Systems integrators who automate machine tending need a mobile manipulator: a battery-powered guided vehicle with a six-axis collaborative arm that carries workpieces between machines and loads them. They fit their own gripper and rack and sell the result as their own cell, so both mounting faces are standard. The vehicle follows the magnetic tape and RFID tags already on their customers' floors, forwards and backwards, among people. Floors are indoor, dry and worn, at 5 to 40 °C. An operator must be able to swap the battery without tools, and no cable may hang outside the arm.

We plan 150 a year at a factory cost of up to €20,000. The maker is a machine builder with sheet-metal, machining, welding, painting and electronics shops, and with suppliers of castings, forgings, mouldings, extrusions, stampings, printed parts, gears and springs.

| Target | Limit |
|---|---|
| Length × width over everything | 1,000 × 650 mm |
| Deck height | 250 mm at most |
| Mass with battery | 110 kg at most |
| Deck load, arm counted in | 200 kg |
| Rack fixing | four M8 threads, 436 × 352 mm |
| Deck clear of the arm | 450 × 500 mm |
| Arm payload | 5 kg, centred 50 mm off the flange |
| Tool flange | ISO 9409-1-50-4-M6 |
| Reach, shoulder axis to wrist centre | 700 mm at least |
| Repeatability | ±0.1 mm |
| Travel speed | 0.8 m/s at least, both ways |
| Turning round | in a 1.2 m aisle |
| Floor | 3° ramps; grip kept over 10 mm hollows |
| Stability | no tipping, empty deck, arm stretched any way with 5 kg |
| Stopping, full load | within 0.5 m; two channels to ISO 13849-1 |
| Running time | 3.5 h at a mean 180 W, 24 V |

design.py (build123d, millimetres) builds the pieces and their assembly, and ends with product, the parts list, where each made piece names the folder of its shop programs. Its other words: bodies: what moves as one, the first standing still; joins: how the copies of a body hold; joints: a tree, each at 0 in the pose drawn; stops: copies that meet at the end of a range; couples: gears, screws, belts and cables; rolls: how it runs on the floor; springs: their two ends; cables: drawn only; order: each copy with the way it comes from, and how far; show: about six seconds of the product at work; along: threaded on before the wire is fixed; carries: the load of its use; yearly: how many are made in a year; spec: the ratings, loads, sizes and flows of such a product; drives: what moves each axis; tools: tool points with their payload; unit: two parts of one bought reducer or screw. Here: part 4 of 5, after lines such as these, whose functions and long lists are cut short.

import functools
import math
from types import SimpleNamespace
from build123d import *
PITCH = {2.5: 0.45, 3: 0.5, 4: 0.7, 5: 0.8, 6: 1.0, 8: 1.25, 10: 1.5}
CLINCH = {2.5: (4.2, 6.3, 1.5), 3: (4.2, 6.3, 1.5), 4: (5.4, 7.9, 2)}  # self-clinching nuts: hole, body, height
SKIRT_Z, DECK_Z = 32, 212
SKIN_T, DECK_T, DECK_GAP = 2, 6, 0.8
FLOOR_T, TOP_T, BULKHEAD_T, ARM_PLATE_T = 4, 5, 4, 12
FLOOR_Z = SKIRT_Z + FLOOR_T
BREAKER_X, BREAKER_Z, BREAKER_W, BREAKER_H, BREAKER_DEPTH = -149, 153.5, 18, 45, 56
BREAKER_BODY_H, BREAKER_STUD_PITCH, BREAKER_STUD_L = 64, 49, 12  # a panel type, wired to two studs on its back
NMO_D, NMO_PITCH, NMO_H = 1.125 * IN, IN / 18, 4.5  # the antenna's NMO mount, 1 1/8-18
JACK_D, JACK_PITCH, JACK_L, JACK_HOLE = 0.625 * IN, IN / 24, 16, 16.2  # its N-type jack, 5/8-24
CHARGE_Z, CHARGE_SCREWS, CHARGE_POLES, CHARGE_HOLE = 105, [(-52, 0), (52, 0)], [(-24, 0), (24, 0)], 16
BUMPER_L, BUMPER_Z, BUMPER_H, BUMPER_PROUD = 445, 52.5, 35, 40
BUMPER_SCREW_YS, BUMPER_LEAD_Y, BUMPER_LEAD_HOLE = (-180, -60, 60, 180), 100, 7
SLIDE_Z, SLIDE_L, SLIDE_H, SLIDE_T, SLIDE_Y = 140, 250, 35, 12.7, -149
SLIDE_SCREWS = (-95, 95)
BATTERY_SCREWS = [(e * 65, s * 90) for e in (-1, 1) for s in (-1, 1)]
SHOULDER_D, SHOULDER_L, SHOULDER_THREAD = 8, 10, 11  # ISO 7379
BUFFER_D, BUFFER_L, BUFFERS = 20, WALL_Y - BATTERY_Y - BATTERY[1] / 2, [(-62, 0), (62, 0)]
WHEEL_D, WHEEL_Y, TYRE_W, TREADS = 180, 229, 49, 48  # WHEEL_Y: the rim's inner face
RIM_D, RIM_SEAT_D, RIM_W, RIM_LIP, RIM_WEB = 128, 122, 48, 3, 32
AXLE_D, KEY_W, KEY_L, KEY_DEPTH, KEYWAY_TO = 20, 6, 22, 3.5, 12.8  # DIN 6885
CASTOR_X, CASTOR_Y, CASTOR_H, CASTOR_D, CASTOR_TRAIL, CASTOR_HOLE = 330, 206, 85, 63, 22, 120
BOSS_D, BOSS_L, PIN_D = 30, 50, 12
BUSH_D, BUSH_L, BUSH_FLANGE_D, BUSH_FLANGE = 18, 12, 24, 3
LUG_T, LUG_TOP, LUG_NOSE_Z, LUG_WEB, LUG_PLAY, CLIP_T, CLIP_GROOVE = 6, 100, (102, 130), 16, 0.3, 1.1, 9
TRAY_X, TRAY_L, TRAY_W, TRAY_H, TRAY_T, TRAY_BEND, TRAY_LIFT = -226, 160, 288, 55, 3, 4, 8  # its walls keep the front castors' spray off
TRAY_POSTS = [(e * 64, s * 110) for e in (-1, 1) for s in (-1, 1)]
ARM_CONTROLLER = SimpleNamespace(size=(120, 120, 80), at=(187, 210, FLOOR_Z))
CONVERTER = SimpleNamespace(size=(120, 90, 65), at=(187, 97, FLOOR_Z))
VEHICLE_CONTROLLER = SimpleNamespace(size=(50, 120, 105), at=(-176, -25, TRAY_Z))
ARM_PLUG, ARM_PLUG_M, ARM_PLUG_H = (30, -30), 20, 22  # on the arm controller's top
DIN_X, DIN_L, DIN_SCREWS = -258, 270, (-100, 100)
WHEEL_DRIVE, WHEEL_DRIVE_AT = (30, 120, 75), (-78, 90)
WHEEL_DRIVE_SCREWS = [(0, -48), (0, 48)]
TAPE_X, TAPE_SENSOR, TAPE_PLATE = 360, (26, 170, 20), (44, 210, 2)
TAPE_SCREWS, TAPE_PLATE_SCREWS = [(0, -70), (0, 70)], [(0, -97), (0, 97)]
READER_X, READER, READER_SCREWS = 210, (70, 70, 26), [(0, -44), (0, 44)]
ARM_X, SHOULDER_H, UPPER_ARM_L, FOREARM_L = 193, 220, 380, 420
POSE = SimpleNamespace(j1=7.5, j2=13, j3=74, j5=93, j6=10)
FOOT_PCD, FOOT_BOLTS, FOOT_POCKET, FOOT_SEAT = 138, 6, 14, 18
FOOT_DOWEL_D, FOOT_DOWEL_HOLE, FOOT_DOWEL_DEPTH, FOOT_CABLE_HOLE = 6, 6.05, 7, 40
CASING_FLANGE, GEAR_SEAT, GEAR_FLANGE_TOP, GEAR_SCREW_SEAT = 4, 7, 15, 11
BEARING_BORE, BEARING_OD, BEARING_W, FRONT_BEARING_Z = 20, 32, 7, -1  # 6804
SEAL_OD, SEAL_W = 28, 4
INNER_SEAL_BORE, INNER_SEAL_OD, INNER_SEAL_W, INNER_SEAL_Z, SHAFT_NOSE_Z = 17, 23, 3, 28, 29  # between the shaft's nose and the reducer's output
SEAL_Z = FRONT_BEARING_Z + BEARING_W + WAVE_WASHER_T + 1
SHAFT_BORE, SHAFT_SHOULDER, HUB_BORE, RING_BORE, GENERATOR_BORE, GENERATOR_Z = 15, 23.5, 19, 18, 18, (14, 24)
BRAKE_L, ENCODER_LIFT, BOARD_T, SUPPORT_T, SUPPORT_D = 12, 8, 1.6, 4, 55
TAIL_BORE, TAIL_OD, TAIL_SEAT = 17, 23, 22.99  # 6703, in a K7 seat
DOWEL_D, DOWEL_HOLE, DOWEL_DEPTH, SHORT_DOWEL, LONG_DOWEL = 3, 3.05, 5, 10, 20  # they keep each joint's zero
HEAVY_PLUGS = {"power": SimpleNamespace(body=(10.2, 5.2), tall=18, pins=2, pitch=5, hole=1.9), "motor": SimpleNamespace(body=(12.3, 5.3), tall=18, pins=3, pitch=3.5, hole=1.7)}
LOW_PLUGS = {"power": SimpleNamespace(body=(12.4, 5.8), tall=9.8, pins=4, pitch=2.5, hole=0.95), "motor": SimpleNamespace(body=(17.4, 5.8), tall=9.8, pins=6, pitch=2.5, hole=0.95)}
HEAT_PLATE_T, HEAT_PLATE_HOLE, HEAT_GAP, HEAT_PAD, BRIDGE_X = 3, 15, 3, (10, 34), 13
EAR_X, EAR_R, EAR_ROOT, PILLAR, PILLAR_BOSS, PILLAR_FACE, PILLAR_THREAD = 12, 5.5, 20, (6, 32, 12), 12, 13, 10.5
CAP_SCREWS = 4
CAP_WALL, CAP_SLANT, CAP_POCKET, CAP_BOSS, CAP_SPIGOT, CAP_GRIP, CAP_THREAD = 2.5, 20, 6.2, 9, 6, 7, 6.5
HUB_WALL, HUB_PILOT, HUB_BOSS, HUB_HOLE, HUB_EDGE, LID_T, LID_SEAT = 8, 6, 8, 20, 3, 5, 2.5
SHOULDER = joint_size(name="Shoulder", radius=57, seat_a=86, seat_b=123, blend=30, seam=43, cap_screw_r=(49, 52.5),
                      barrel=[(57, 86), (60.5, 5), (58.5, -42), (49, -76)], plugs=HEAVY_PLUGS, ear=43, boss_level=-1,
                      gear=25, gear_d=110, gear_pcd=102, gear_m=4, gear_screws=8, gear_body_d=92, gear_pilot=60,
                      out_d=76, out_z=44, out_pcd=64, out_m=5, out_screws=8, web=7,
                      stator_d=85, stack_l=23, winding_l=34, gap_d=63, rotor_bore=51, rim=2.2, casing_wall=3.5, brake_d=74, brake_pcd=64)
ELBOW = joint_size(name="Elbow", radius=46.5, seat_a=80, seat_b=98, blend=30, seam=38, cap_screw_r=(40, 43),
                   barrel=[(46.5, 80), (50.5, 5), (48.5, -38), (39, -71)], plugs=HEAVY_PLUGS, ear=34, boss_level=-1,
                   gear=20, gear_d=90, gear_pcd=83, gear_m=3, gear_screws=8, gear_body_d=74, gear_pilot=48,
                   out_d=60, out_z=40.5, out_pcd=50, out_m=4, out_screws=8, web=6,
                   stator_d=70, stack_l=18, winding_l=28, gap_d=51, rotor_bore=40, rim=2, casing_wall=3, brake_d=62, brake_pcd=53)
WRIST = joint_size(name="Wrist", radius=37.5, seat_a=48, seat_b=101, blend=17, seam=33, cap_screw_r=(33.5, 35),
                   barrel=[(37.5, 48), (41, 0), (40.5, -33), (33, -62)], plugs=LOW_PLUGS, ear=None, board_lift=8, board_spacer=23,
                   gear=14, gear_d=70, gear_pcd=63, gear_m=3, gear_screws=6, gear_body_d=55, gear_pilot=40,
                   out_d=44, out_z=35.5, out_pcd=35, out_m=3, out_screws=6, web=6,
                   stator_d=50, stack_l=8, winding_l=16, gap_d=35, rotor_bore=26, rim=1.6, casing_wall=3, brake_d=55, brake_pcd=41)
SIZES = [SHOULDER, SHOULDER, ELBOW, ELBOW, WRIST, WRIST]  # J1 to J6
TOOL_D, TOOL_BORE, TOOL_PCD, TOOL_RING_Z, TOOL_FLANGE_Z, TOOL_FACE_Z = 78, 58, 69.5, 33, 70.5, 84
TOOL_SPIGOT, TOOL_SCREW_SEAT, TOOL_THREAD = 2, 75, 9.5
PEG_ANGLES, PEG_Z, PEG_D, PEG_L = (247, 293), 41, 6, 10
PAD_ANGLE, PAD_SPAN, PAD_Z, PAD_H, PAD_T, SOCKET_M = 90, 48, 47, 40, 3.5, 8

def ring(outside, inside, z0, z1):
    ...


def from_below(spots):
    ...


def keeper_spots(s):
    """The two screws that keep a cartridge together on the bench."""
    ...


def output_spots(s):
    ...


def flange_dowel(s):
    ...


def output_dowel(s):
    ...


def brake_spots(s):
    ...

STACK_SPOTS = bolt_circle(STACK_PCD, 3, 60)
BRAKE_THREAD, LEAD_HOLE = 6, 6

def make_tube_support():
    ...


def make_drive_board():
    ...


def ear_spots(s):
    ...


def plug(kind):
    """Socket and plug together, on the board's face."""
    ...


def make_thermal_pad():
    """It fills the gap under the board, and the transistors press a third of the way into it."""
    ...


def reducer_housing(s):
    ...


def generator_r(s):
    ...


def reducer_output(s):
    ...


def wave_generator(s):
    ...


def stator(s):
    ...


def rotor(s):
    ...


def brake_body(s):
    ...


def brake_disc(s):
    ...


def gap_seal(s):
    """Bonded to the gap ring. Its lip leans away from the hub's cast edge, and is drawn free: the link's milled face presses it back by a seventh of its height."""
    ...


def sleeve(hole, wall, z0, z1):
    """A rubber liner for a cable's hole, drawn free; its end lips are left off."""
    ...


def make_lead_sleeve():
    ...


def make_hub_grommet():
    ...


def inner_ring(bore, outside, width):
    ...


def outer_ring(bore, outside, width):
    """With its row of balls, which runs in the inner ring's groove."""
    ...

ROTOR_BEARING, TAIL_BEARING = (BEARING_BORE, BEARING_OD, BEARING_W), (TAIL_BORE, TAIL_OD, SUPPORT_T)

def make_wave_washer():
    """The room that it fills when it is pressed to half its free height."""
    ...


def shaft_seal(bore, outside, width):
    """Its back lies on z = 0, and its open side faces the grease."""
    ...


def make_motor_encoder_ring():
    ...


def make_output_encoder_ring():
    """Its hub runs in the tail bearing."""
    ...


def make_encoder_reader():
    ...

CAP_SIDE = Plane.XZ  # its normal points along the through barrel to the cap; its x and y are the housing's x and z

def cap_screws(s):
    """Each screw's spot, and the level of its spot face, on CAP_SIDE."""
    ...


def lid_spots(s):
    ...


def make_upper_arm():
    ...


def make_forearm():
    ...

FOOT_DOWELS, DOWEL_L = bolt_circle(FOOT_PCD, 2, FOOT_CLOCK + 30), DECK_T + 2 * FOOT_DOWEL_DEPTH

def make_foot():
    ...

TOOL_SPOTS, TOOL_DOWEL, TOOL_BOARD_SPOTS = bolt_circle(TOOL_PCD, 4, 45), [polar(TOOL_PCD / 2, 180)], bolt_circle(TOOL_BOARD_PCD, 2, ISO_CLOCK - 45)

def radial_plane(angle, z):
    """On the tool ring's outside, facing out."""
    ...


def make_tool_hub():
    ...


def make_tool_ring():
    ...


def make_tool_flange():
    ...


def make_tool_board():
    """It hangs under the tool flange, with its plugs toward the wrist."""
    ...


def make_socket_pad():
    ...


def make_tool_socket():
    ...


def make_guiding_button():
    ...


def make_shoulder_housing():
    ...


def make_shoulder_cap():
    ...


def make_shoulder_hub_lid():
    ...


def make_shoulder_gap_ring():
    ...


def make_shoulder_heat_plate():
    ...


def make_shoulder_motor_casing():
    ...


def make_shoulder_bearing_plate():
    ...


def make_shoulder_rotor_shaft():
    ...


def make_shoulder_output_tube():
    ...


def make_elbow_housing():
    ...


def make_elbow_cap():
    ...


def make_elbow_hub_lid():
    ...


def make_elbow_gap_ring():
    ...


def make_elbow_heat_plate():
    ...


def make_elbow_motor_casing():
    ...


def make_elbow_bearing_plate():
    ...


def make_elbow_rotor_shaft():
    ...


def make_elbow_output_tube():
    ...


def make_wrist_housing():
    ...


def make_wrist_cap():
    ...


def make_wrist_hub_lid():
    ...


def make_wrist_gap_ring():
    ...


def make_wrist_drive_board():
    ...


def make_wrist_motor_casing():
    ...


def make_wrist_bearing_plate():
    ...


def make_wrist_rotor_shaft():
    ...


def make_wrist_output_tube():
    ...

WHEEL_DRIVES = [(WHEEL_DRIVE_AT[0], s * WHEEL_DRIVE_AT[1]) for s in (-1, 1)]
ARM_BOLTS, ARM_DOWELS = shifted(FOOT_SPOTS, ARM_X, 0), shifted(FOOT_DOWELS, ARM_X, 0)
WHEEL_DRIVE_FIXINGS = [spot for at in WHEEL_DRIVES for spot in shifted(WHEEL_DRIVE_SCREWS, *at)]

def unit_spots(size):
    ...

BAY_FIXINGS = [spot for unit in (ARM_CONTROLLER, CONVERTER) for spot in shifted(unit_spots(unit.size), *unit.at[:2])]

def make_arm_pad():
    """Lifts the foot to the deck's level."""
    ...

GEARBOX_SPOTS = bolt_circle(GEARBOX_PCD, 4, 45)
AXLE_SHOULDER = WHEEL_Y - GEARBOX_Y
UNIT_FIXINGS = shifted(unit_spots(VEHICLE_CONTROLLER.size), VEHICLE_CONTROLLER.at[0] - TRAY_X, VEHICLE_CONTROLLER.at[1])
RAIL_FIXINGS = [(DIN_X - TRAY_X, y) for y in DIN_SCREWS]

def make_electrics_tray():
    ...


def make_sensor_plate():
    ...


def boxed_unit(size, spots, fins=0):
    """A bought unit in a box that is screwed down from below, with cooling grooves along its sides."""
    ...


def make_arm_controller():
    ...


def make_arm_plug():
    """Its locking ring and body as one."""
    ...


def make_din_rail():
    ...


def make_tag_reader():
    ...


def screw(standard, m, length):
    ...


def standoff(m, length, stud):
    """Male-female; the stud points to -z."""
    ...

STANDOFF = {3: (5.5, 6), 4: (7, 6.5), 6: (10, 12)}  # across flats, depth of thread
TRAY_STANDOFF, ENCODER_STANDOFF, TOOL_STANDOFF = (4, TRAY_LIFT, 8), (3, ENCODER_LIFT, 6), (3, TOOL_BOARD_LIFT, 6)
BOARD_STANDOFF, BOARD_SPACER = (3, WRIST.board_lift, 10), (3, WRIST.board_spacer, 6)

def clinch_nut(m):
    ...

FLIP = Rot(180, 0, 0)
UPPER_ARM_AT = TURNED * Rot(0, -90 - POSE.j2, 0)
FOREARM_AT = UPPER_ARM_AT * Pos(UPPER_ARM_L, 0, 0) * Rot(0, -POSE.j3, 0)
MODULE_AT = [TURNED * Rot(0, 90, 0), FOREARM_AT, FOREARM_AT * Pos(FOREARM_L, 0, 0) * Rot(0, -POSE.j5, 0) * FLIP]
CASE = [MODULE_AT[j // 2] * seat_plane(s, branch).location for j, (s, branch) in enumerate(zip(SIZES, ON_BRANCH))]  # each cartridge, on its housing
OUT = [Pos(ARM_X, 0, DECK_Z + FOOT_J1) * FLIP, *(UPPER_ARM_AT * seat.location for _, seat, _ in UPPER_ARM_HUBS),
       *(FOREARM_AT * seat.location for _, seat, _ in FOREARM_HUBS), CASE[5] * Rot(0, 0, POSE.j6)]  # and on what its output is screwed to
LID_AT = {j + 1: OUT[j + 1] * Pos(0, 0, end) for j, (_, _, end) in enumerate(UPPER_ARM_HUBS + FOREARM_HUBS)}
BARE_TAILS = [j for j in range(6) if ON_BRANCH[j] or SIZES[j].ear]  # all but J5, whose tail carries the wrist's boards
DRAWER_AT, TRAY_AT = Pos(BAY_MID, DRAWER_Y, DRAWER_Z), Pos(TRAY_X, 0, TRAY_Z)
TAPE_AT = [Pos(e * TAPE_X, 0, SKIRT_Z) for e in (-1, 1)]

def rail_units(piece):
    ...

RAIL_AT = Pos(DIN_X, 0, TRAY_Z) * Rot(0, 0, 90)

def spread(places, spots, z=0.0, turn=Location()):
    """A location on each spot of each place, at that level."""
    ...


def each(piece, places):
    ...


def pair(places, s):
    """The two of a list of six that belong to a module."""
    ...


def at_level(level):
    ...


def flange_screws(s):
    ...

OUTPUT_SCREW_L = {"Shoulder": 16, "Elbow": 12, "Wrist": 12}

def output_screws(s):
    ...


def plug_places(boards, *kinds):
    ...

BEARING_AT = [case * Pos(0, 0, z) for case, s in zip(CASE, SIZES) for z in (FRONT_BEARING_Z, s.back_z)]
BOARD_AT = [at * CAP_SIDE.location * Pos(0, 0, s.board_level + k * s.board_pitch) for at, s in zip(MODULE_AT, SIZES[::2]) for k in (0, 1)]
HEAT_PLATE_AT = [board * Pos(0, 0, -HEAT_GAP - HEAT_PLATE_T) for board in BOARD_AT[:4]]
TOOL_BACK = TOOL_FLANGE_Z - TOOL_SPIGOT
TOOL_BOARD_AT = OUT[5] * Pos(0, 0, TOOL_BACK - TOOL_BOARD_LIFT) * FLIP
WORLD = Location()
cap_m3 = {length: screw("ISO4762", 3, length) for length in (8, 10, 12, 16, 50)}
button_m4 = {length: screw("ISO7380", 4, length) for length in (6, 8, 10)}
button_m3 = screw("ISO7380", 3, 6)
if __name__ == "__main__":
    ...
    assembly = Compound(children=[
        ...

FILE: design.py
        *each(boxed_unit(WHEEL_DRIVE, WHEEL_DRIVE_SCREWS), spread(WORLD, WHEEL_DRIVES, FLOOR_Z)),  # Wheel drive
        *each(button_m4[10], spread(WORLD, WHEEL_DRIVE_FIXINGS, SKIRT_Z, FLIP)),  # Wheel drive screw
        *each(make_sensor_plate(), spread(TAPE_AT, [(0, 0)], -TAPE_PLATE[2])),  # Sensor plate
        *each(boxed_unit(TAPE_SENSOR, TAPE_SCREWS), TAPE_AT),  # Tape sensor
        *each(button_m4[8], spread(TAPE_AT, TAPE_SCREWS + TAPE_PLATE_SCREWS, -TAPE_PLATE[2], FLIP)),  # Tape sensor screw
        Pos(READER_X, 0, SKIRT_Z) * make_tag_reader(),  # Tag reader-1
        *each(button_m4[8], spread(Pos(READER_X, 0), READER_SCREWS, SKIRT_Z - 3, FLIP)),  # Tag reader screw
        *each(standoff(*TRAY_STANDOFF), spread(Pos(TRAY_X, 0), TRAY_POSTS, FLOOR_Z)),  # Tray standoff
        TRAY_AT * Pos(0, 0, -TRAY_T) * make_electrics_tray(),  # Electrics tray-1
        *each(button_m4[8], spread(TRAY_AT, TRAY_POSTS)),  # Tray screw
        Pos(ARM_CONTROLLER.at) * make_arm_controller(),  # Arm controller-1
        Pos(ARM_CONTROLLER.at) * Pos(*ARM_PLUG, ARM_CONTROLLER.size[2]) * make_arm_plug(),  # Arm plug-1
        Pos(CONVERTER.at) * boxed_unit(CONVERTER.size, unit_spots(CONVERTER.size), 6),  # Arm converter-1
        *each(button_m4[10], spread(WORLD, BAY_FIXINGS, SKIRT_Z, FLIP)),  # Bay screw, thread lock
        Pos(VEHICLE_CONTROLLER.at) * boxed_unit(VEHICLE_CONTROLLER.size, unit_spots(VEHICLE_CONTROLLER.size)),  # Vehicle controller-1
        *each(button_m4[8], spread(TRAY_AT, UNIT_FIXINGS, -TRAY_T, FLIP)),  # Unit screw, thread lock
        RAIL_AT * make_din_rail(),  # Mounting rail-1
        *each(button_m4[6], spread(TRAY_AT, RAIL_FIXINGS, 1)),  # Rail screw
        *each(clinch_nut(4), spread(TRAY_AT, RAIL_FIXINGS, -TRAY_T, FLIP)),  # Rail nut
        *rail_units("End clamp"),  # End clamp
        *rail_units("Safety relay"),  # Safety relay
        *rail_units("Logic converter"),  # Logic converter
        *rail_units("Charge relay"),  # Charge relay
        *rail_units("Terminal block"),  # Terminal block
        *rail_units("Precharge relay"),  # Precharge relay
        *rail_units("Contactor"),  # Contactor
        *rail_units("Branch fuse"),  # Branch fuse
        *rail_units("Fuse holder"),  # Fuse holder
        Pos(ARM_X, 0, DECK_Z - DECK_T) * sleeve(FOOT_CABLE_HOLE, 3, -ARM_PLATE_T, 0),  # Arm grommet-1
        Pos(ARM_X, 0, DECK_Z - DECK_T) * make_arm_pad(),  # Arm pad-1
        Pos(ARM_X, 0, DECK_Z) * make_foot(),  # Foot-1
        *each(ring(FOOT_DOWEL_D, 0, 0, DOWEL_L), spread(WORLD, ARM_DOWELS, DECK_Z + FOOT_DOWEL_DEPTH - DOWEL_L)),  # Foot dowel
        *each(screw("ISO4762", 8, 35), spread(WORLD, ARM_BOLTS, DECK_Z + FOOT_SEAT)),  # Foot bolt
        UPPER_ARM_AT * make_upper_arm(),  # Upper arm-1
        FOREARM_AT * make_forearm(),  # Forearm-1
        MODULE_AT[0] * make_shoulder_housing(),  # Shoulder housing-1
        MODULE_AT[0] * make_shoulder_cap(),  # Shoulder cap-1
        *each(make_shoulder_motor_casing(), pair(CASE, SHOULDER)),  # Shoulder motor casing
        *each(make_shoulder_bearing_plate(), pair(CASE, SHOULDER)),  # Shoulder bearing plate
        *each(make_shoulder_rotor_shaft(), pair(CASE, SHOULDER)),  # Shoulder rotor shaft
        *each(make_shoulder_output_tube(), pair(OUT, SHOULDER)),  # Shoulder output tube
        *each(make_shoulder_gap_ring(), pair(CASE, SHOULDER)),  # Shoulder gap ring
        *each(gap_seal(SHOULDER), pair(CASE, SHOULDER)),  # Shoulder gap seal
        *each(reducer_housing(SHOULDER), pair(CASE, SHOULDER)),  # Shoulder reducer housing
        *each(reducer_output(SHOULDER), pair(OUT, SHOULDER)),  # Shoulder reducer output
        *each(wave_generator(SHOULDER), pair(CASE, SHOULDER)),  # Shoulder wave generator
        *each(stator(SHOULDER), pair(CASE, SHOULDER)),  # Shoulder stator
        *each(rotor(SHOULDER), pair(CASE, SHOULDER)),  # Shoulder rotor
        *each(brake_body(SHOULDER), pair(CASE, SHOULDER)),  # Shoulder brake
        *each(brake_disc(SHOULDER), pair(CASE, SHOULDER)),  # Shoulder brake disc
        *flange_screws(SHOULDER),  # Shoulder flange screw
        *output_screws(SHOULDER),  # Shoulder output screw
        *each(make_shoulder_heat_plate(), pair(HEAT_PLATE_AT, SHOULDER)),  # Shoulder heat plate
        MODULE_AT[1] * make_elbow_housing(),  # Elbow housing-1
        MODULE_AT[1] * make_elbow_cap(),  # Elbow cap-1
        *each(make_elbow_motor_casing(), pair(CASE, ELBOW)),  # Elbow motor casing
        *each(make_elbow_bearing_plate(), pair(CASE, ELBOW)),  # Elbow bearing plate
        *each(make_elbow_rotor_shaft(), pair(CASE, ELBOW)),  # Elbow rotor shaft
        *each(make_elbow_output_tube(), pair(OUT, ELBOW)),  # Elbow output tube
        *each(make_elbow_gap_ring(), pair(CASE, ELBOW)),  # Elbow gap ring
        *each(gap_seal(ELBOW), pair(CASE, ELBOW)),  # Elbow gap seal
        *each(reducer_housing(ELBOW), pair(CASE, ELBOW)),  # Elbow reducer housing
        *each(reducer_output(ELBOW), pair(OUT, ELBOW)),  # Elbow reducer output
        *each(wave_generator(ELBOW), pair(CASE, ELBOW)),  # Elbow wave generator
        *each(stator(ELBOW), pair(CASE, ELBOW)),  # Elbow stator
        *each(rotor(ELBOW), pair(CASE, ELBOW)),  # Elbow rotor
        *each(brake_body(ELBOW), pair(CASE, ELBOW)),  # Elbow brake
        *each(brake_disc(ELBOW), pair(CASE, ELBOW)),  # Elbow brake disc
        *flange_screws(ELBOW),  # Elbow flange screw
        *output_screws(ELBOW),  # Elbow output screw
        *each(make_elbow_heat_plate(), pair(HEAT_PLATE_AT, ELBOW)),  # Elbow heat plate
        MODULE_AT[2] * make_wrist_housing(),  # Wrist housing-1
        MODULE_AT[2] * make_wrist_cap(),  # Wrist cap-1
        *each(make_wrist_motor_casing(), pair(CASE, WRIST)),  # Wrist motor casing
        *each(make_wrist_bearing_plate(), pair(CASE, WRIST)),  # Wrist bearing plate
        *each(make_wrist_rotor_shaft(), pair(CASE, WRIST)),  # Wrist rotor shaft
        *each(make_wrist_output_tube(), pair(OUT, WRIST)),  # Wrist output tube
        *each(make_wrist_gap_ring(), pair(CASE, WRIST)),  # Wrist gap ring
        *each(gap_seal(WRIST), pair(CASE, WRIST)),  # Wrist gap seal
        *each(reducer_housing(WRIST), pair(CASE, WRIST)),  # Wrist reducer housing
        *each(reducer_output(WRIST), pair(OUT, WRIST)),  # Wrist reducer output
        *each(wave_generator(WRIST), pair(CASE, WRIST)),  # Wrist wave generator
        *each(stator(WRIST), pair(CASE, WRIST)),  # Wrist stator
        *each(rotor(WRIST), pair(CASE, WRIST)),  # Wrist rotor
        *each(brake_body(WRIST), pair(CASE, WRIST)),  # Wrist brake
        *each(brake_disc(WRIST), pair(CASE, WRIST)),  # Wrist brake disc
        *flange_screws(WRIST),  # Wrist flange screw
        *output_screws(WRIST),  # Wrist output screw
        *each(standoff(*BOARD_STANDOFF), spread(CASE[4], STACK_SPOTS, WRIST.tail_z, FLIP)),  # Wrist board standoff
        *each(standoff(*BOARD_SPACER), spread(BOARD_AT[4], STACK_SPOTS, BOARD_T)),  # Wrist board spacer
        LID_AT[1] * make_shoulder_hub_lid(),  # Shoulder hub lid-1
        *each(make_elbow_hub_lid(), [LID_AT[2], LID_AT[3]]),  # Elbow hub lid
        LID_AT[4] * make_wrist_hub_lid(),  # Wrist hub lid-1
        *each(cap_m3[8], [at for j, lid in LID_AT.items() for at in spread(lid, lid_spots(SIZES[j]), LID_SEAT)]),  # Lid screw
        *each(cap_m3[12], [at * CAP_SIDE.location * Pos(*spot, level + CAP_GRIP) for at, s in zip(MODULE_AT, SIZES[::2]) for spot, level in cap_screws(s)]),  # Cap screw
        *each(inner_ring(*ROTOR_BEARING), BEARING_AT),  # Rotor bearing inner ring
        *each(outer_ring(*ROTOR_BEARING), BEARING_AT),  # Rotor bearing outer ring
        *each(make_wave_washer(), at_level(lambda s: FRONT_BEARING_Z + BEARING_W)),  # Wave washer
        *each(shaft_seal(BEARING_BORE, SEAL_OD, SEAL_W), at_level(lambda s: SEAL_Z)),  # Lip seal
        *each(shaft_seal(INNER_SEAL_BORE, INNER_SEAL_OD, INNER_SEAL_W), spread(OUT, [(0, 0)], INNER_SEAL_Z, FLIP)),  # Inner lip seal
        *each(make_lead_sleeve(), [case * Pos(s.lead_r, 0, s.back_z) for case, s in zip(CASE, SIZES)]),  # Lead sleeve
        *each(make_hub_grommet(), [OUT[j] * Pos(0, 0, SIZES[j].out_z) for j in LID_AT]),  # Hub grommet
        *each(cap_m3[10], [at for case, s in zip(CASE, SIZES) for at in spread(case, keeper_spots(s), GEAR_SCREW_SEAT)]),  # Keeper screw
        *each(cap_m3[16], [at for case, s in zip(CASE, SIZES) for at in spread(case, brake_spots(s), s.brake_z + 1, FLIP)]),  # Brake screw
        *each(make_motor_encoder_ring(), at_level(lambda s: s.brake_z)),  # Motor encoder ring
        *each(make_output_encoder_ring(), at_level(lambda s: s.brake_z)),  # Output encoder ring
        *each(standoff(*ENCODER_STANDOFF), spread(at_level(lambda s: s.brake_z), STACK_SPOTS, 0, FLIP)),  # Encoder standoff
        *each(make_encoder_reader(), at_level(lambda s: s.reader_z)),  # Encoder reader
        *each(make_tube_support(), at_level(lambda s: s.tail_z)),  # Tube support
        *each(inner_ring(*TAIL_BEARING), at_level(lambda s: s.tail_z)),  # Tail bearing inner ring
        *each(outer_ring(*TAIL_BEARING), at_level(lambda s: s.tail_z)),  # Tail bearing outer ring
        *each(ring(DOWEL_D, 0, 0, LONG_DOWEL), [at for case, s in zip(CASE, SIZES) for at in spread(case, flange_dowel(s), -DOWEL_DEPTH)]),  # Cartridge dowel
        *each(ring(DOWEL_D, 0, 0, SHORT_DOWEL), [at for out, s in zip(OUT, SIZES) for at in spread(out, output_dowel(s), s.out_z - DOWEL_DEPTH)]),  # Output dowel
        *each(cap_m3[10], [at for j in BARE_TAILS for at in spread(CASE[j], STACK_SPOTS, SIZES[j].tail_z, FLIP)]),  # Support screw
        *each(ring(CLINCH[3][0], 3, 0, HEAT_PLATE_T + HEAT_GAP), spread(HEAT_PLATE_AT, STACK_SPOTS)),  # Heat plate standoff
        *each(make_thermal_pad(), spread(HEAT_PLATE_AT, [(BRIDGE_X, 0)], HEAT_PLATE_T)),  # Thermal pad
        *each(sleeve(HEAT_PLATE_HOLE, 1, -0.5, HEAT_PLATE_T + 0.5), HEAT_PLATE_AT),  # Heat plate grommet
        *each(standoff(*PILLAR), [at for k in (0, 2) for at in spread(HEAT_PLATE_AT[k], ear_spots(SIZES[k]), HEAT_PLATE_T)]),  # Heat plate pillar
        *each(screw("ISO7380", PILLAR[0], 12), [at for k in (1, 3) for at in spread(HEAT_PLATE_AT[k], ear_spots(SIZES[k]), HEAT_PLATE_T)]),  # Heat plate screw, thread lock
        *each(make_drive_board(), BOARD_AT[:4]),  # Drive board
        *each(plug(HEAVY_PLUGS["power"]), plug_places(BOARD_AT[:4], "power A", "power B")),  # Power plug
        *each(plug(HEAVY_PLUGS["motor"]), plug_places(BOARD_AT[:4], "motor")),  # Motor plug
        *each(make_wrist_drive_board(), BOARD_AT[4:]),  # Wrist drive board
        *each(plug(LOW_PLUGS["power"]), plug_places(BOARD_AT[4:], "power A", "power B")),  # Wrist power plug
        *each(plug(LOW_PLUGS["motor"]), plug_places(BOARD_AT[4:], "motor")),  # Wrist motor plug
        *each(button_m3, spread(BOARD_AT[:4] + BOARD_AT[5:], STACK_SPOTS, BOARD_T)),  # Board screw
        OUT[5] * make_tool_hub(),  # Tool hub-1
        OUT[5] * make_tool_ring(),  # Tool ring-1
        OUT[5] * make_tool_flange(),  # Tool flange-1
        *each(ring(DOWEL_D, 0, 0, SHORT_DOWEL), [at for z in (TOOL_RING_Z, TOOL_FLANGE_Z) for at in spread(OUT[5], TOOL_DOWEL, z - DOWEL_DEPTH)]),  # Tool dowel
        *each(standoff(*TOOL_STANDOFF), spread(OUT[5], TOOL_BOARD_SPOTS, TOOL_BACK, FLIP)),  # Tool board standoff
        TOOL_BOARD_AT * make_tool_board(),  # Tool board-1
        *each(button_m3, spread(TOOL_BOARD_AT, from_below(TOOL_BOARD_SPOTS), BOARD_T)),  # Tool board screw
        *each(cap_m3[50], spread(OUT[5], TOOL_SPOTS, TOOL_SCREW_SEAT)),  # Tool screw
        *each(make_guiding_button(), [OUT[5] * radial_plane(angle, PEG_Z).location for angle in PEG_ANGLES]),  # Guiding button
        OUT[5] * make_socket_pad(),  # Socket pad-1
        OUT[5] * radial_plane(PAD_ANGLE, PAD_Z).location * make_tool_socket(),  # Tool socket-1
    ])


# ---- Product
def point(place, *xyz):
    return [round(v, 3) for v in (place * Pos(*xyz)).position]


def way(place, *xyz):
    return [round(v, 6) for v in (place * Pos(*xyz)).position - place.position]


def names(piece, count, group=0):
    """The names of the group-th run of count copies."""
    return [f"{piece}-{group * count + k + 1}" for k in range(count)]


def sized(j, piece, count=1):
    """A joint's copies of a piece that belongs to its module's size."""
    return names(f"{SIZES[j].name} {piece}", count, j % 2)


def made(name, material, finish, **more):
    return {name: {"folder": name.lower().replace(" ", "_"), "material": material, "finish": finish, **more}}


def bought(name, what, material=None, finish=None, grams=None, **more):
    facts = {"bought": what, "material": material, "finish": finish, "grams": grams, **more}
    return {name: {key: value for key, value in facts.items() if value is not None}}


def threads(spots, m, start, end, male=False, pitch=None, plane=Plane.XY):
    return [{"male": male, "d": m, "pitch": pitch or PITCH[m], "from": point(plane.location, x, y, start), "to": point(plane.location, x, y, end)} for x, y in spots]


def standoff_piece(name, m, length, stud, metal="brass"):
    flats, depth = STANDOFF[m]
    grams = round({"brass": 0.0085, "aluminium": 0.0027}[metal] * (0.87 * flats ** 2 * length + 0.785 * m * m * (stud - depth)), 1)
    return bought(name, f"male-female hexagon standoff M{m} x {length} + {stud}, {flats} across flats", metal, metal, grams,
                  threads=threads([(0, 0)], m, 0, -stud, True) + threads([(0, 0)], m, length, length - depth))


ORANGE, BLACK, DECK_BLACK = "#d9772f paint", "#202022 paint", "#343436 paint"
STEEL, ALUMINIUM, CAST = "mild steel S235", "aluminium 6061-T6", "aluminium A356"
CENTRE = [(0, 0)]
# In N m: the motor's lasting torque, the brake's, and the reducer's largest average and repeated peak; the joint's degrees a second; grams of reducer, motor and brake
RATINGS = {"Shoulder": SimpleNamespace(motor=2.4, brake=2, average=140, peak=157, speed=96, gear_g=1450, motor_g=650, brake_g=330),
           "Elbow": SimpleNamespace(motor=1.25, brake=1, average=64, peak=82, speed=144, gear_g=870, motor_g=385, brake_g=220),
           "Wrist": SimpleNamespace(motor=0.25, brake=0.4, average=14, peak=28, speed=180, gear_g=450, motor_g=115, brake_g=160)}
GEAR_RATIO, GEAR_EFFICIENCY = 100, 0.65
# Stretched out level with 5 kg whose centre is 50 off the flange, J2 holds 107, J3 52 and J5 13.5. What lies between that and the peak speeds them up.


def module_pieces(s):
    n, r = s.name, RATINGS[s.name]
    gear = f"strain wave reducer, hollow, full length, high torque, size {s.gear}, {GEAR_RATIO} to 1, with crossed roller bearing"
    motor = f"frameless torque motor {s.stator_d} x {s.stack_l}, bore {s.rotor_bore}, {r.motor} N m, 48 V"
    brake = f"spring-applied brake {r.brake} N m, 48 V to lift and 24 V to hold, hollow, {s.brake_d} x {BRAKE_L}"
    return {
        **made(f"{n} housing", CAST, BLACK), **made(f"{n} cap", "PA12", BLACK), **made(f"{n} hub lid", "PA12", BLACK), **made(f"{n} gap ring", ALUMINIUM, BLACK),
        **made(f"{n} motor casing", ALUMINIUM, "aluminium"), **made(f"{n} bearing plate", ALUMINIUM, "aluminium"),
        **made(f"{n} rotor shaft", "alloy steel 42CrMo4", "bright steel"), **made(f"{n} output tube", "stainless steel 304", "stainless steel"),
        **bought(f"{n} reducer housing", gear, "alloy steel", "grey steel", round(0.52 * r.gear_g)),
        **bought(f"{n} reducer output", gear, "bearing steel", "bright steel", round(0.4 * r.gear_g), threads=threads(output_spots(s), s.out_m, s.out_z, s.out_z - 2.2 * s.out_m)),
        **bought(f"{n} wave generator", gear, "bearing steel", "bright steel", round(0.0078 * math.pi * (generator_r(s) ** 2 - GENERATOR_BORE ** 2 / 4) * (GENERATOR_Z[1] - GENERATOR_Z[0]))),
        **bought(f"{n} stator", motor, "laminated silicon steel and copper", "copper", round(0.72 * r.motor_g)),
        **bought(f"{n} rotor", motor, "steel ring with neodymium magnets", "nickel", round(0.28 * r.motor_g)),
        **bought(f"{n} brake", brake, STEEL, "zinc steel", r.brake_g - 25, threads=threads(STACK_SPOTS, 3, s.brake_z, s.brake_z + 7)),
        **bought(f"{n} brake disc", brake, "steel hub with linings", "blackened steel", 25),
        **bought(f"{n} gap seal", f"axial lip seal {s.gear_d}, NBR", "rubber NBR", "black rubber", 1),
        **bought(f"{n} flange screw", f"ISO4762 M{s.gear_m}x20"), **bought(f"{n} output screw", f"ISO4762 M{s.out_m}x{OUTPUT_SCREW_L[n]}")}


# A wheel's motor gives 0.64 N m, which its gearhead turns into 17 at an efficiency of 0.9; its brake, on the motor's shaft, holds 39 at the wheel.
GEARMOTOR = "brushless servo motor 24 V 200 W 3000 rpm with planetary gearhead 30 to 1, encoder, power-off brake 1.3 N m and two sealed output bearings"
CASTOR = f"swivel castor, top plate 68 x 68, {CASTOR_D} x 28 polyurethane, 120 kg"
SLIDE = f"ball-bearing drawer slide {SLIDE_H} x {SLIDE_L}, 25 kg, with 20 N hold-in detent and detachable inner rail"
SONAR, STOP = "twin ultrasonic range sensor 24 V 0.5 W", "emergency stop 22 mm, mushroom 40, two break contacts, 24 V"
BUTTON, BREAKER = "lit panel push button 19 mm, 24 V", "circuit breaker, one pole, DC 63 A"
ENCODER = "two-track magnetic encoder: absolute motor ring, 20 bit absolute output ring with a turn counter that needs no supply, and reader, SPI, 3.3 V"
CHARGER = "charging contact block, two poles, 30 V 20 A, with brass thread inserts"
PIECES = {
    **{key: value for name in ("Floor", "Front skin", "Rear skin", "Stop recess", "Castor bracket", "Castor guard", "Front bulkhead", "Pivot bulkhead", "Middle bulkhead",
                               "End bulkhead", "Pivot lug", "Socket wall", "Arm plate", "Top frame", "Drawer", "Door", "Service cover") for key, value in made(name, STEEL, ORANGE).items()},
    **made("Deck", "aluminium 5052-H32", DECK_BLACK), **made("Window tray", ALUMINIUM, "aluminium"), **made("Corner lens", "PC", "#38343a plastic"),
    **made("Bumper rail", "aluminium 6063-T6", "aluminium"), **made("Handle", "aluminium 6063-T6", "aluminium"), **made("Breaker bracket", STEEL, "zinc steel"),
    **made("Rocker", STEEL, BLACK), **made("Pivot boss", STEEL, BLACK), **made("Castor pad", STEEL, BLACK), **made("Wheel guard", "aluminium 5052-H32", BLACK),
    **made("Pivot pin", "steel C45", "bright steel"), **made("Finger pocket", "PA12", ORANGE), **made("Rim", ALUMINIUM, "aluminium"), **made("Hub cap", ALUMINIUM, "aluminium"),
    **made("Sensor plate", "aluminium 5052-H32", "aluminium"), **made("Electrics tray", "aluminium 5052-H32", "aluminium"),
    **made("Arm pad", "aluminium 5052-H32", "aluminium"), **made("Foot", ALUMINIUM, BLACK), **made("Upper arm", CAST, BLACK), **made("Forearm", CAST, BLACK),
    **made("Tube support", "aluminium 5052-H32", "aluminium"), **made("Drive board", "FR4", "green"), **made("Tool board", "FR4", "green"),
    **made("Tool hub", ALUMINIUM, BLACK), **made("Tool ring", ALUMINIUM, "#e6e4e2 paint"), **made("Tool flange", ALUMINIUM, BLACK),
    **made("Socket pad", "PA12", "black plastic"), **made("Latch bolt", "stainless steel 304", "stainless steel"), **made("Latch spring", "stainless steel 304", "stainless steel"),
    **made("Wrist drive board", "FR4", "green"), **made("Shoulder heat plate", "aluminium 1050-H14", "aluminium"), **made("Elbow heat plate", "aluminium 1050-H14", "aluminium"),
    **module_pieces(SHOULDER), **module_pieces(ELBOW), **module_pieces(WRIST),
    **made("Wheel spring", "spring steel", "zinc steel"), **made("Spring seat", STEEL, "zinc steel"),
    **made("Spring post", "free-cutting steel 11SMnPb30", "zinc steel"), **made("Spring cap", "free-cutting steel 11SMnPb30", "zinc steel"),
    **bought("Load insert", "press-in threaded bush M8, knurled", "stainless steel", "stainless steel", 11, threads=threads(CENTRE, 8, 3, -8)),
    **{key: value for name, grams in (("Middle trim", 8), ("End trim", 9), ("Low trim", 8), ("Slot trim", 7))
       for key, value in bought(name, f"edge trim for {BULKHEAD_T} mm plate, cut to length", "rubber EPDM", "black rubber", grams).items()},
    **bought("Arm grommet", f"rubber cable grommet for a {FOOT_CABLE_HOLE} hole", "rubber NBR", "black rubber", 6),
    **bought("Deck nut", "ISO4032 M8", finish="bright steel"),
    **bought("Corner light", "flexible LED strip 24 V 1 W, potted", "polyurethane", "white plastic", 7),
    **bought("Bumper safety edge", f"pressure-sensitive safety edge {BUMPER_H} x {BUMPER_PROUD} x {BUMPER_L}, 24 V", "rubber EPDM", "black rubber", 330),
    **bought("Bumper grommet", f"rubber cable grommet for a {BUMPER_LEAD_HOLE} hole", "rubber NBR", "black rubber", 0.3),

    **bought("Ultrasonic sensor", SONAR, "FR4", "#2f8f35 plastic", 20), **bought("Ultrasonic transducer", SONAR, "aluminium", "aluminium", 2),
    **bought("Sounder", "panel sounder 24 V 1 W, M22", "aluminium", "grey steel", 45, threads=threads(CENTRE, 22, 0, -16, True, 1.5)),
    **bought("Antenna", "Wi-Fi puck antenna, NMO", "ABS", "black plastic", 25, threads=threads(CENTRE, NMO_D, 0, NMO_H + 1, pitch=NMO_PITCH)),
    **bought("Coax mount", "coaxial bulkhead connector, NMO mount to N-type jack, 50 ohm", "brass", "nickel", 35,
             threads=threads(CENTRE, NMO_D, 0, NMO_H, True, NMO_PITCH) + threads(CENTRE, JACK_D, 0, -JACK_L, True, JACK_PITCH)),
    **bought("Coax mount nut", "panel nut 5/8-24", "brass", "nickel", 3, threads=threads(CENTRE, JACK_D, -SKIN_T, -SKIN_T - 3, pitch=JACK_PITCH)),
    **bought("Service socket", "circular connector GX16, 6 poles", "zinc", "nickel", 12, threads=threads(CENTRE, 16, 0, -12, True, 1)),
    **bought("Service socket nut", "panel nut M16 x 1", "brass", "nickel", 3, threads=threads(CENTRE, 16, -SKIN_T, -SKIN_T - 3, pitch=1)),
    **bought("Charging block", CHARGER, "PA6-GF30 V0", "black plastic", 55, threads=threads(CHARGE_SCREWS, 4, 0, 7)),
    **bought("Charging contact", CHARGER, "copper", "copper", 50),
    **bought("Emergency stop body", STOP, "PA6-GF30", "#c98a1c plastic", 35, threads=threads(CENTRE, 22, 0, -16, True, 1.5)),
    **bought("Emergency stop button", STOP, "PA6", "#d0182a plastic", 12),
    **bought("Panel nut", "panel nut M22 x 1.5", "brass", "nickel", 10, threads=threads(CENTRE, 22, -SKIN_T, -SKIN_T - 5, pitch=1.5)),
    **bought("Push button", BUTTON, "stainless steel", "stainless steel", 18, threads=threads(CENTRE, 19, 0, -14, True, 1)),
    **bought("Green ring", BUTTON, "PC", "#2c9a55 plastic", 0.3), **bought("Red ring", BUTTON, "PC", "#c8465a plastic", 0.3), **bought("Yellow ring", BUTTON, "PC", "#e0c030 plastic", 0.3),
    **bought("Button nut", "panel nut M19 x 1", "brass", "nickel", 3, threads=threads(CENTRE, 19, -SKIN_T, -SKIN_T - 3, pitch=1)),
    **bought("Main breaker", BREAKER, "PA6 V0", "white plastic", 110,
             threads=threads([(0, s * BREAKER_STUD_PITCH / 2) for s in (-1, 1)], 5, -SKIN_T - BREAKER_DEPTH, -SKIN_T - BREAKER_DEPTH - BREAKER_STUD_L, True)),
    **bought("Breaker toggle", BREAKER, "PA6 V0", "dark grey plastic", 1),
    **bought("Ring terminal", "crimp ring terminal M5 for 6 mm2, angled 90 degrees", "copper", "tin", 3), **bought("Terminal nut, thread lock", "ISO4032 M5", finish="zinc steel"),
    **bought("Terminal boot", "insulating boot for an M5 stud terminal", "silicone", "red rubber", 3),
    **bought("Battery fuse", "bolt-down MIDI fuse 58 V 80 A in a covered holder", "PBT-GF30 V0", "black plastic", 45),
    **bought("Slide outer rail", SLIDE, "zinc steel", "zinc steel", 130),
    **bought("Slide inner rail", SLIDE, "zinc steel", "zinc steel", 120, threads=threads([(y / 2, 0) for y in SLIDE_SCREWS], 4, SLIDE_T, 4, plane=Plane.YZ)),
    **bought("Battery", "lithium battery pack 24 V 30 Ah, with protection board and thermistor", "lithium cells in a steel case", "#2a4f8f paint", 4800, threads=threads(BATTERY_SCREWS, 5, 0, 8)),
    **bought("Battery socket", "blind-mate drawer connector, float mount, two poles, 75 A, and a pilot loop that breaks 5 mm ahead of them", "PBT-GF30 V0", "black plastic", 40),
    **bought("Socket screw, thread lock", f"shoulder screw {SHOULDER_D} x {SHOULDER_L}, M6, ISO 7379, 12.9", "alloy steel 12.9", "blackened steel", 11,
             threads=threads(CENTRE, 6, -2.6, -SHOULDER_THREAD, True)),
    **bought("Drawer buffer", f"rubber buffer {BUFFER_D} x {BUFFER_L:g}, steel stud M6 x 10", "rubber NR", "black rubber", 14, threads=threads(CENTRE, 6, 0, -10, True)),
    **bought("Castor plate", CASTOR, "zinc steel", "zinc steel", 200), **bought("Castor fork", CASTOR, "zinc steel", "zinc steel", 200), **bought("Castor wheel", CASTOR, "polyurethane", "dark grey plastic", 140),
    **bought("Pivot bush", f"flanged sintered bush {PIN_D} x {BUSH_D} x {BUSH_L}, flange {BUSH_FLANGE_D} x {BUSH_FLANGE}", "sintered bronze", "bronze", 15),
    **bought("Wheel gearmotor", GEARMOTOR, "steel and aluminium", "black paint", 2500, threads=threads(GEARBOX_SPOTS, 5, 0, -12)),
    **bought("Wheel shaft", GEARMOTOR, "alloy steel", "bright steel", 300, threads=threads(CENTRE, 6, AXLE_SHOULDER + RIM_WEB - 1, AXLE_SHOULDER + RIM_WEB - 17)),
    **bought("Wheel key", f"parallel key DIN 6885 A {KEY_W} x {KEY_W} x {KEY_L}", "steel C45", "bright steel", 6),
    **bought("Tyre", f"solid rubber tyre {WHEEL_D} x {TYRE_W}, treaded", "rubber NR", "black rubber", 750),
    **bought("Wheel drive", "servo drive 24 V 30 A peak, CAN, with braking clamp, logic supply, brake output and two-channel safe torque off", "aluminium", "black paint", 350, threads=threads(WHEEL_DRIVE_SCREWS, 4, 0, 8)),
    **bought("Tape sensor", "magnetic guide sensor 24 V 1 W", "aluminium", "black paint", 150, threads=threads(TAPE_SCREWS, 4, 0, 8)),
    **bought("Tag reader", "RFID tag reader 24 V 1 W", "ABS", "dark grey plastic", 150),
    **bought("Arm controller", "robot arm controller 24 V 25 W, with 48 V braking clamp, 48 V 1 A auxiliary supply and two-channel safety input", "aluminium", "dark grey paint", 1100,
             threads=threads(unit_spots(ARM_CONTROLLER.size), 4, 0, 8) + threads([ARM_PLUG], ARM_PLUG_M, ARM_CONTROLLER.size[2], ARM_CONTROLLER.size[2] - 10, pitch=1)),
    **bought("Arm plug", f"hybrid circular plug M{ARM_PLUG_M}, 2 power and 4 signal poles, 48 V 15 A", "zinc", "nickel", 45, threads=threads(CENTRE, ARM_PLUG_M, 0, -8, True, 1)),
    **bought("Arm converter", "step-up converter 24 V to 48 V, 800 W", "aluminium", "aluminium", 1000, threads=threads(unit_spots(CONVERTER.size), 4, 0, 8)),
    **bought("Vehicle controller", "guided vehicle controller 24 V 10 W, CAN, RS232, RS485, digital I/O", "aluminium", "black paint", 550, threads=threads(unit_spots(VEHICLE_CONTROLLER.size), 4, 0, 8)),
    **bought("Mounting rail", f"top-hat rail EN 60715 35 x 7.5 x {DIN_L}", "zinc steel", "zinc steel", 85),
    **bought("Fuse holder", "rail clip fuse holder D02 with 63 A fuse", "PA6 V0", "white plastic", 120),
    **bought("Branch fuse", "rail clip fuse terminal 32 V 30 A, with plug-in bridge and blade fuse", "PA6 V0", "dark grey plastic", 25),
    **bought("End clamp", "rail clip end clamp", "PA6 V0", "grey plastic", 10),
    **bought("Precharge relay", "rail clip inrush limiter 24 V, relay with 10 ohm resistor", "PA6 V0", "white plastic", 90),
    **bought("Charge relay", "rail clip DC relay 24 V 25 A, coil with suppressor", "PA6 V0", "white plastic", 110),
    **bought("Contactor", "rail clip DC contactor 24 V 80 A, with mirror contact, coil with suppressor", "PA6 V0", "grey plastic", 300),
    **bought("Safety relay", "rail clip safety relay, two channels, 24 V, with instant and 1 s off-delayed contacts, feedback loop and inputs for safety edges", "PA6 V0", "yellow plastic", 190),
    **bought("Logic converter", "rail clip DC converter 24 V 60 W, isolated", "PA6 V0", "grey plastic", 200),
    **bought("Terminal block", "rail clip distribution block, one pole, 80 A", "PA6 V0", "blue plastic", 90),
    **bought("Rotor bearing inner ring", "BEARING 6804"), **bought("Rotor bearing outer ring", "BEARING 6804"),
    **bought("Wave washer", f"bearing preload wave washer {BEARING_OD} x 27, free height 2", "spring steel", "blackened steel", 0.6),
    **bought("Lip seal", f"shaft seal {BEARING_BORE} x {SEAL_OD} x {SEAL_W}, NBR", "rubber NBR", "black rubber", 2),
    **bought("Inner lip seal", f"shaft seal {INNER_SEAL_BORE} x {INNER_SEAL_OD} x {INNER_SEAL_W}, NBR", "rubber NBR", "black rubber", 1.3),
    **bought("Lead sleeve", f"rubber cable sleeve for a {LEAD_HOLE} hole", "rubber NBR", "black rubber", 0.1),
    **bought("Heat plate grommet", f"rubber cable grommet for a {HEAT_PLATE_HOLE} hole", "rubber NBR", "black rubber", 0.3),
    **bought("Hub grommet", f"rubber cable grommet for a {HUB_HOLE} hole", "rubber NBR", "black rubber", 1),
    **bought("Motor encoder ring", ENCODER, "magnetised rubber on stainless steel", "blackened steel", 14),
    **bought("Output encoder ring", ENCODER, "magnetised rubber on stainless steel", "blackened steel", 5),
    **bought("Encoder reader", ENCODER, "FR4", "green", 8),
    **{key: value for part in ("inner", "outer")
       for key, value in bought(f"Tail bearing {part} ring", f"ball bearing 6703-ZZ, {TAIL_BORE} x {TAIL_OD} x {SUPPORT_T}", "bearing steel", "bright steel", 2).items()},
    **bought("Power plug", "power connector XT30, board socket and cable plug, 15 A", "PA6 V0 and gilded brass", "yellow plastic", 2),
    **bought("Motor plug", "motor connector MR30, board socket and cable plug, 15 A", "PA6 V0 and gilded brass", "yellow plastic", 2.5),
    **bought("Wrist power plug", "power connector JST XH, 4 contacts in pairs, board socket and cable plug, 6 A", "PA6 V0 and tinned brass", "white plastic", 0.8),
    **bought("Wrist motor plug", "motor connector JST XH, 6 contacts in pairs, board socket and cable plug, 6 A", "PA6 V0 and tinned brass", "white plastic", 1.1),
    **bought("Thermal pad", f"soft thermal gap pad {HEAT_PAD[0]} x {HEAT_PAD[1]} x {HEAT_GAP}, insulating, self-adhesive", "silicone", "grey rubber", 3),  # 5 W/m K
    **bought("Heat plate standoff", f"STANDOFF M3x{HEAT_PLATE_T + HEAT_GAP}", finish="zinc steel"), **standoff_piece("Heat plate pillar", *PILLAR, "aluminium"),
    **standoff_piece("Wrist board standoff", *BOARD_STANDOFF), **standoff_piece("Wrist board spacer", *BOARD_SPACER),
    **bought("Guiding button", "miniature push button M5", "brass", "blackened steel", 3, threads=threads(CENTRE, 5, 0, -10, True)),
    **bought("Tool socket", "circular socket M8, 4 poles, 24 V 2 A", "brass", "nickel", 6, threads=threads(CENTRE, SOCKET_M, 2, -11, True, 1)),
    **standoff_piece("Tray standoff", *TRAY_STANDOFF), **standoff_piece("Encoder standoff", *ENCODER_STANDOFF), **standoff_piece("Tool board standoff", *TOOL_STANDOFF),
    **{name: {"bought": what, "finish": "blackened steel"} for name, what in {
        "Deck edge screw": "ISO10642 M4x10", "Breaker screw, thread lock": "ISO7380 M3x6", "Sensor screw": "ISO7380 M2.5x6", "Foot bolt": "ISO4762 M8x35",
        "Lid screw": "ISO4762 M3x8", "Cap screw": "ISO4762 M3x12", "Tool screw": "ISO4762 M3x50"}.items()},
    **{name: {"bought": what, "finish": "zinc steel"} for name, what in {
        "Deck screw": "ISO10642 M8x20", "Window screw": "ISO7380 M3x6", "Bumper screw": "ISO10642 M4x12", "Charging block screw, thread lock": "ISO7380 M4x8",
        "Slide screw, thread lock": "ISO7380 M4x6", "Drawer screw, thread lock": "ISO7380 M4x8", "Handle screw": "ISO7380 M3x8", "Battery screw, thread lock": "ISO7380 M5x8",
        "Castor screw, thread lock": "ISO7380 M6x10", "Pivot clip": f"DIN6799 {CLIP_GROOVE}", "Cover screw": "ISO7380 M4x8", "Bay screw, thread lock": "ISO7380 M4x10",
        "Cover nut": "CLINCH M4", "Bumper nut": "CLINCH M4", "Sensor nut": "CLINCH M2.5", "Breaker nut": "CLINCH M3", "Rail nut": "CLINCH M4", "Gearmotor screw": "ISO4762 M5x25",
        "Hub screw, thread lock": "ISO10642 M6x20", "Wheel drive screw": "ISO7380 M4x10", "Tape sensor screw": "ISO7380 M4x8", "Tag reader screw": "ISO7380 M4x8",
        "Tray screw": "ISO7380 M4x8", "Unit screw, thread lock": "ISO7380 M4x8", "Rail screw": "ISO7380 M4x6", "Foot dowel": f"ISO2338 {FOOT_DOWEL_D}x{DOWEL_L}", "Keeper screw": "ISO4762 M3x10",
        "Brake screw": "ISO4762 M3x16", "Support screw": "ISO4762 M3x10", "Board screw": "ISO7380 M3x6", "Tool board screw": "ISO7380 M3x6",
        "Rocker screw, thread lock": "ISO10642 M6x20", "Post screw, thread lock": "ISO7380 M8x16", "Preload screw, thread lock": "ISO4762 M8x35",
        "Fuse screw, thread lock": "ISO7380 M4x10", "Heat plate screw, thread lock": f"ISO7380 M{PILLAR[0]}x12",
        "Cartridge dowel": f"ISO2338 {DOWEL_D}x{LONG_DOWEL}", "Output dowel": f"ISO2338 {DOWEL_D}x{SHORT_DOWEL}", "Tool dowel": f"ISO2338 {DOWEL_D}x{SHORT_DOWEL}"}.items()},
}

# ---- Bodies and joints
CHAIN = ["frame", "shoulder", "upper arm", "elbow", "forearm", "wrist", "tool"]
CASE_BODY = [CHAIN[j // 2 * 2 + 1] for j in range(6)]
OUT_BODY = [CHAIN[(j + 1) // 2 * 2] for j in range(6)]
AXES = [f"J{j + 1}" for j in range(6)]
SIDE_NAMES = ("left", "right")


def tail_fixings(j):
    return names("Support screw", 3, BARE_TAILS.index(j)) if j in BARE_TAILS else names("Wrist board standoff", 3)


def board_copies(k):
    """The k-th drive board, and then its plugs."""
    pieces = (("Drive board", 1), ("Power plug", 2), ("Motor plug", 1))
    return [c for piece, n in pieces for c in (names(piece, n, k) if SIZES[k].ear else sized(k, piece.lower(), n))]


def stack_fixings(m):
    """What screws down a module's inner board or heat plate, and what the outer one."""
    if SIZES[2 * m].ear:
        return names("Heat plate pillar", 2, m), names("Heat plate screw, thread lock", 2, m)
    return names("Wrist board spacer", 3), names("Board screw", 3, 2 * m)


def heat_plate_copies(k):
    return sized(k, "heat plate") + names("Heat plate standoff", 3, k) + [f"Thermal pad-{k + 1}", f"Heat plate grommet-{k + 1}"] + names("Board screw", 3, k) if SIZES[k].ear else []


def case_copies(j):
    s = SIZES[j]
    own = ("motor casing", "bearing plate", "gap ring", "gap seal", "reducer housing", "stator", "brake")
    common = {"Rotor bearing outer ring": 2, "Wave washer": 1, "Lip seal": 1, "Lead sleeve": 1, "Keeper screw": 2, "Brake screw": 3, "Encoder standoff": 3,
              "Encoder reader": 1, "Tube support": 1, "Tail bearing outer ring": 1, "Cartridge dowel": 1}
    return [c for piece in own for c in sized(j, piece)] + sized(j, "flange screw", s.gear_screws) + [c for piece, n in common.items() for c in names(piece, n, j)] + tail_fixings(j)


def output_copies(j):
    common = [f"{piece}-{j + 1}" for piece in ("Output encoder ring", "Tail bearing inner ring", "Output dowel", "Inner lip seal")]
    return sized(j, "reducer output") + sized(j, "output tube") + sized(j, "output screw", SIZES[j].out_screws) + common


def rotor_copies(j):
    return [c for piece in ("rotor shaft", "rotor", "wave generator", "brake disc") for c in sized(j, piece)] + names("Rotor bearing inner ring", 2, j) + names("Motor encoder ring", 1, j)


def module_copies(m):
    n = SIZES[2 * m].name
    shared = [f"{n} housing-1", f"{n} cap-1", *names("Cap screw", CAP_SCREWS, m), *(c for fixings in stack_fixings(m) for c in fixings)]
    return shared + [c for k in (2 * m, 2 * m + 1) for c in case_copies(k) + board_copies(k) + heat_plate_copies(k)]


LIDS = {1: "Shoulder hub lid-1", 2: "Elbow hub lid-1", 3: "Elbow hub lid-2", 4: "Wrist hub lid-1"}
TOOL_END = ["Tool hub-1", "Tool ring-1", "Tool flange-1", *names("Tool screw", 4), *names("Guiding button", 2), "Socket pad-1", "Tool socket-1",
            "Tool board-1", *(c for piece in ("Tool dowel", "Tool board standoff", "Tool board screw") for c in names(piece, 2))]
BODIES = {
    "frame": ["Floor-1"], "shoulder": module_copies(0), "elbow": module_copies(1), "wrist": module_copies(2),
    "upper arm": ["Upper arm-1", LIDS[1], LIDS[2], *names("Lid screw", 4), *names("Hub grommet", 2), *output_copies(1), *output_copies(2)],
    "forearm": ["Forearm-1", LIDS[3], LIDS[4], *names("Lid screw", 4, 1), *names("Hub grommet", 2, 1), *output_copies(3), *output_copies(4)],
    "tool": TOOL_END + output_copies(5),
    **{f"{AXES[j]} rotor": rotor_copies(j) for j in range(6)},
    **{f"{side} rocker": [*(f"{piece}-{k + 1}" for piece in ("Rocker", "Pivot boss", "Castor pad", "Castor plate", "Wheel gearmotor", "Wheel guard", "Spring seat")), *names("Rocker screw, thread lock", 2, k),
                          *names("Pivot bush", 2, k), *names("Gearmotor screw", 4, k), *names("Castor screw, thread lock", 4, k)] for k, side in enumerate(SIDE_NAMES)},
    **{f"{side} wheel": [f"{piece}-{k + 1}" for piece in ("Wheel shaft", "Wheel key", "Rim", "Tyre", "Hub cap", "Hub screw, thread lock")] for k, side in enumerate(SIDE_NAMES)},
    **{f"castor {part} {k}": [f"Castor {part}-{k}"] for k in (1, 2, 3, 4) for part in ("fork", "wheel")},
    "drawer": ["Drawer-1", "Door-1", "Handle-1", "Finger pocket-1", "Latch spring-1", "Battery-1", *names("Handle screw", 2), *names("Battery screw, thread lock", 4), *names("Slide inner rail", 2), *names("Drawer screw, thread lock", 4)],
    "latch": ["Latch bolt-1"], "stop button": ["Emergency stop button-1"],
}
LIMITS = [180, 135, 150, 180, 145, 180]  # each way from the stretched, upright arm; no hard stops: the controller keeps to these, and keeps the arm off the deck and off itself
AS_DRAWN = [-POSE.j1, -POSE.j2, -POSE.j3, 0, POSE.j5, POSE.j6]


def hinge(name, on, moves, at, axis, **more):
    return {"name": name, "type": "hinge", "on": on, "moves": moves, "at": at, "axis": axis, **more}
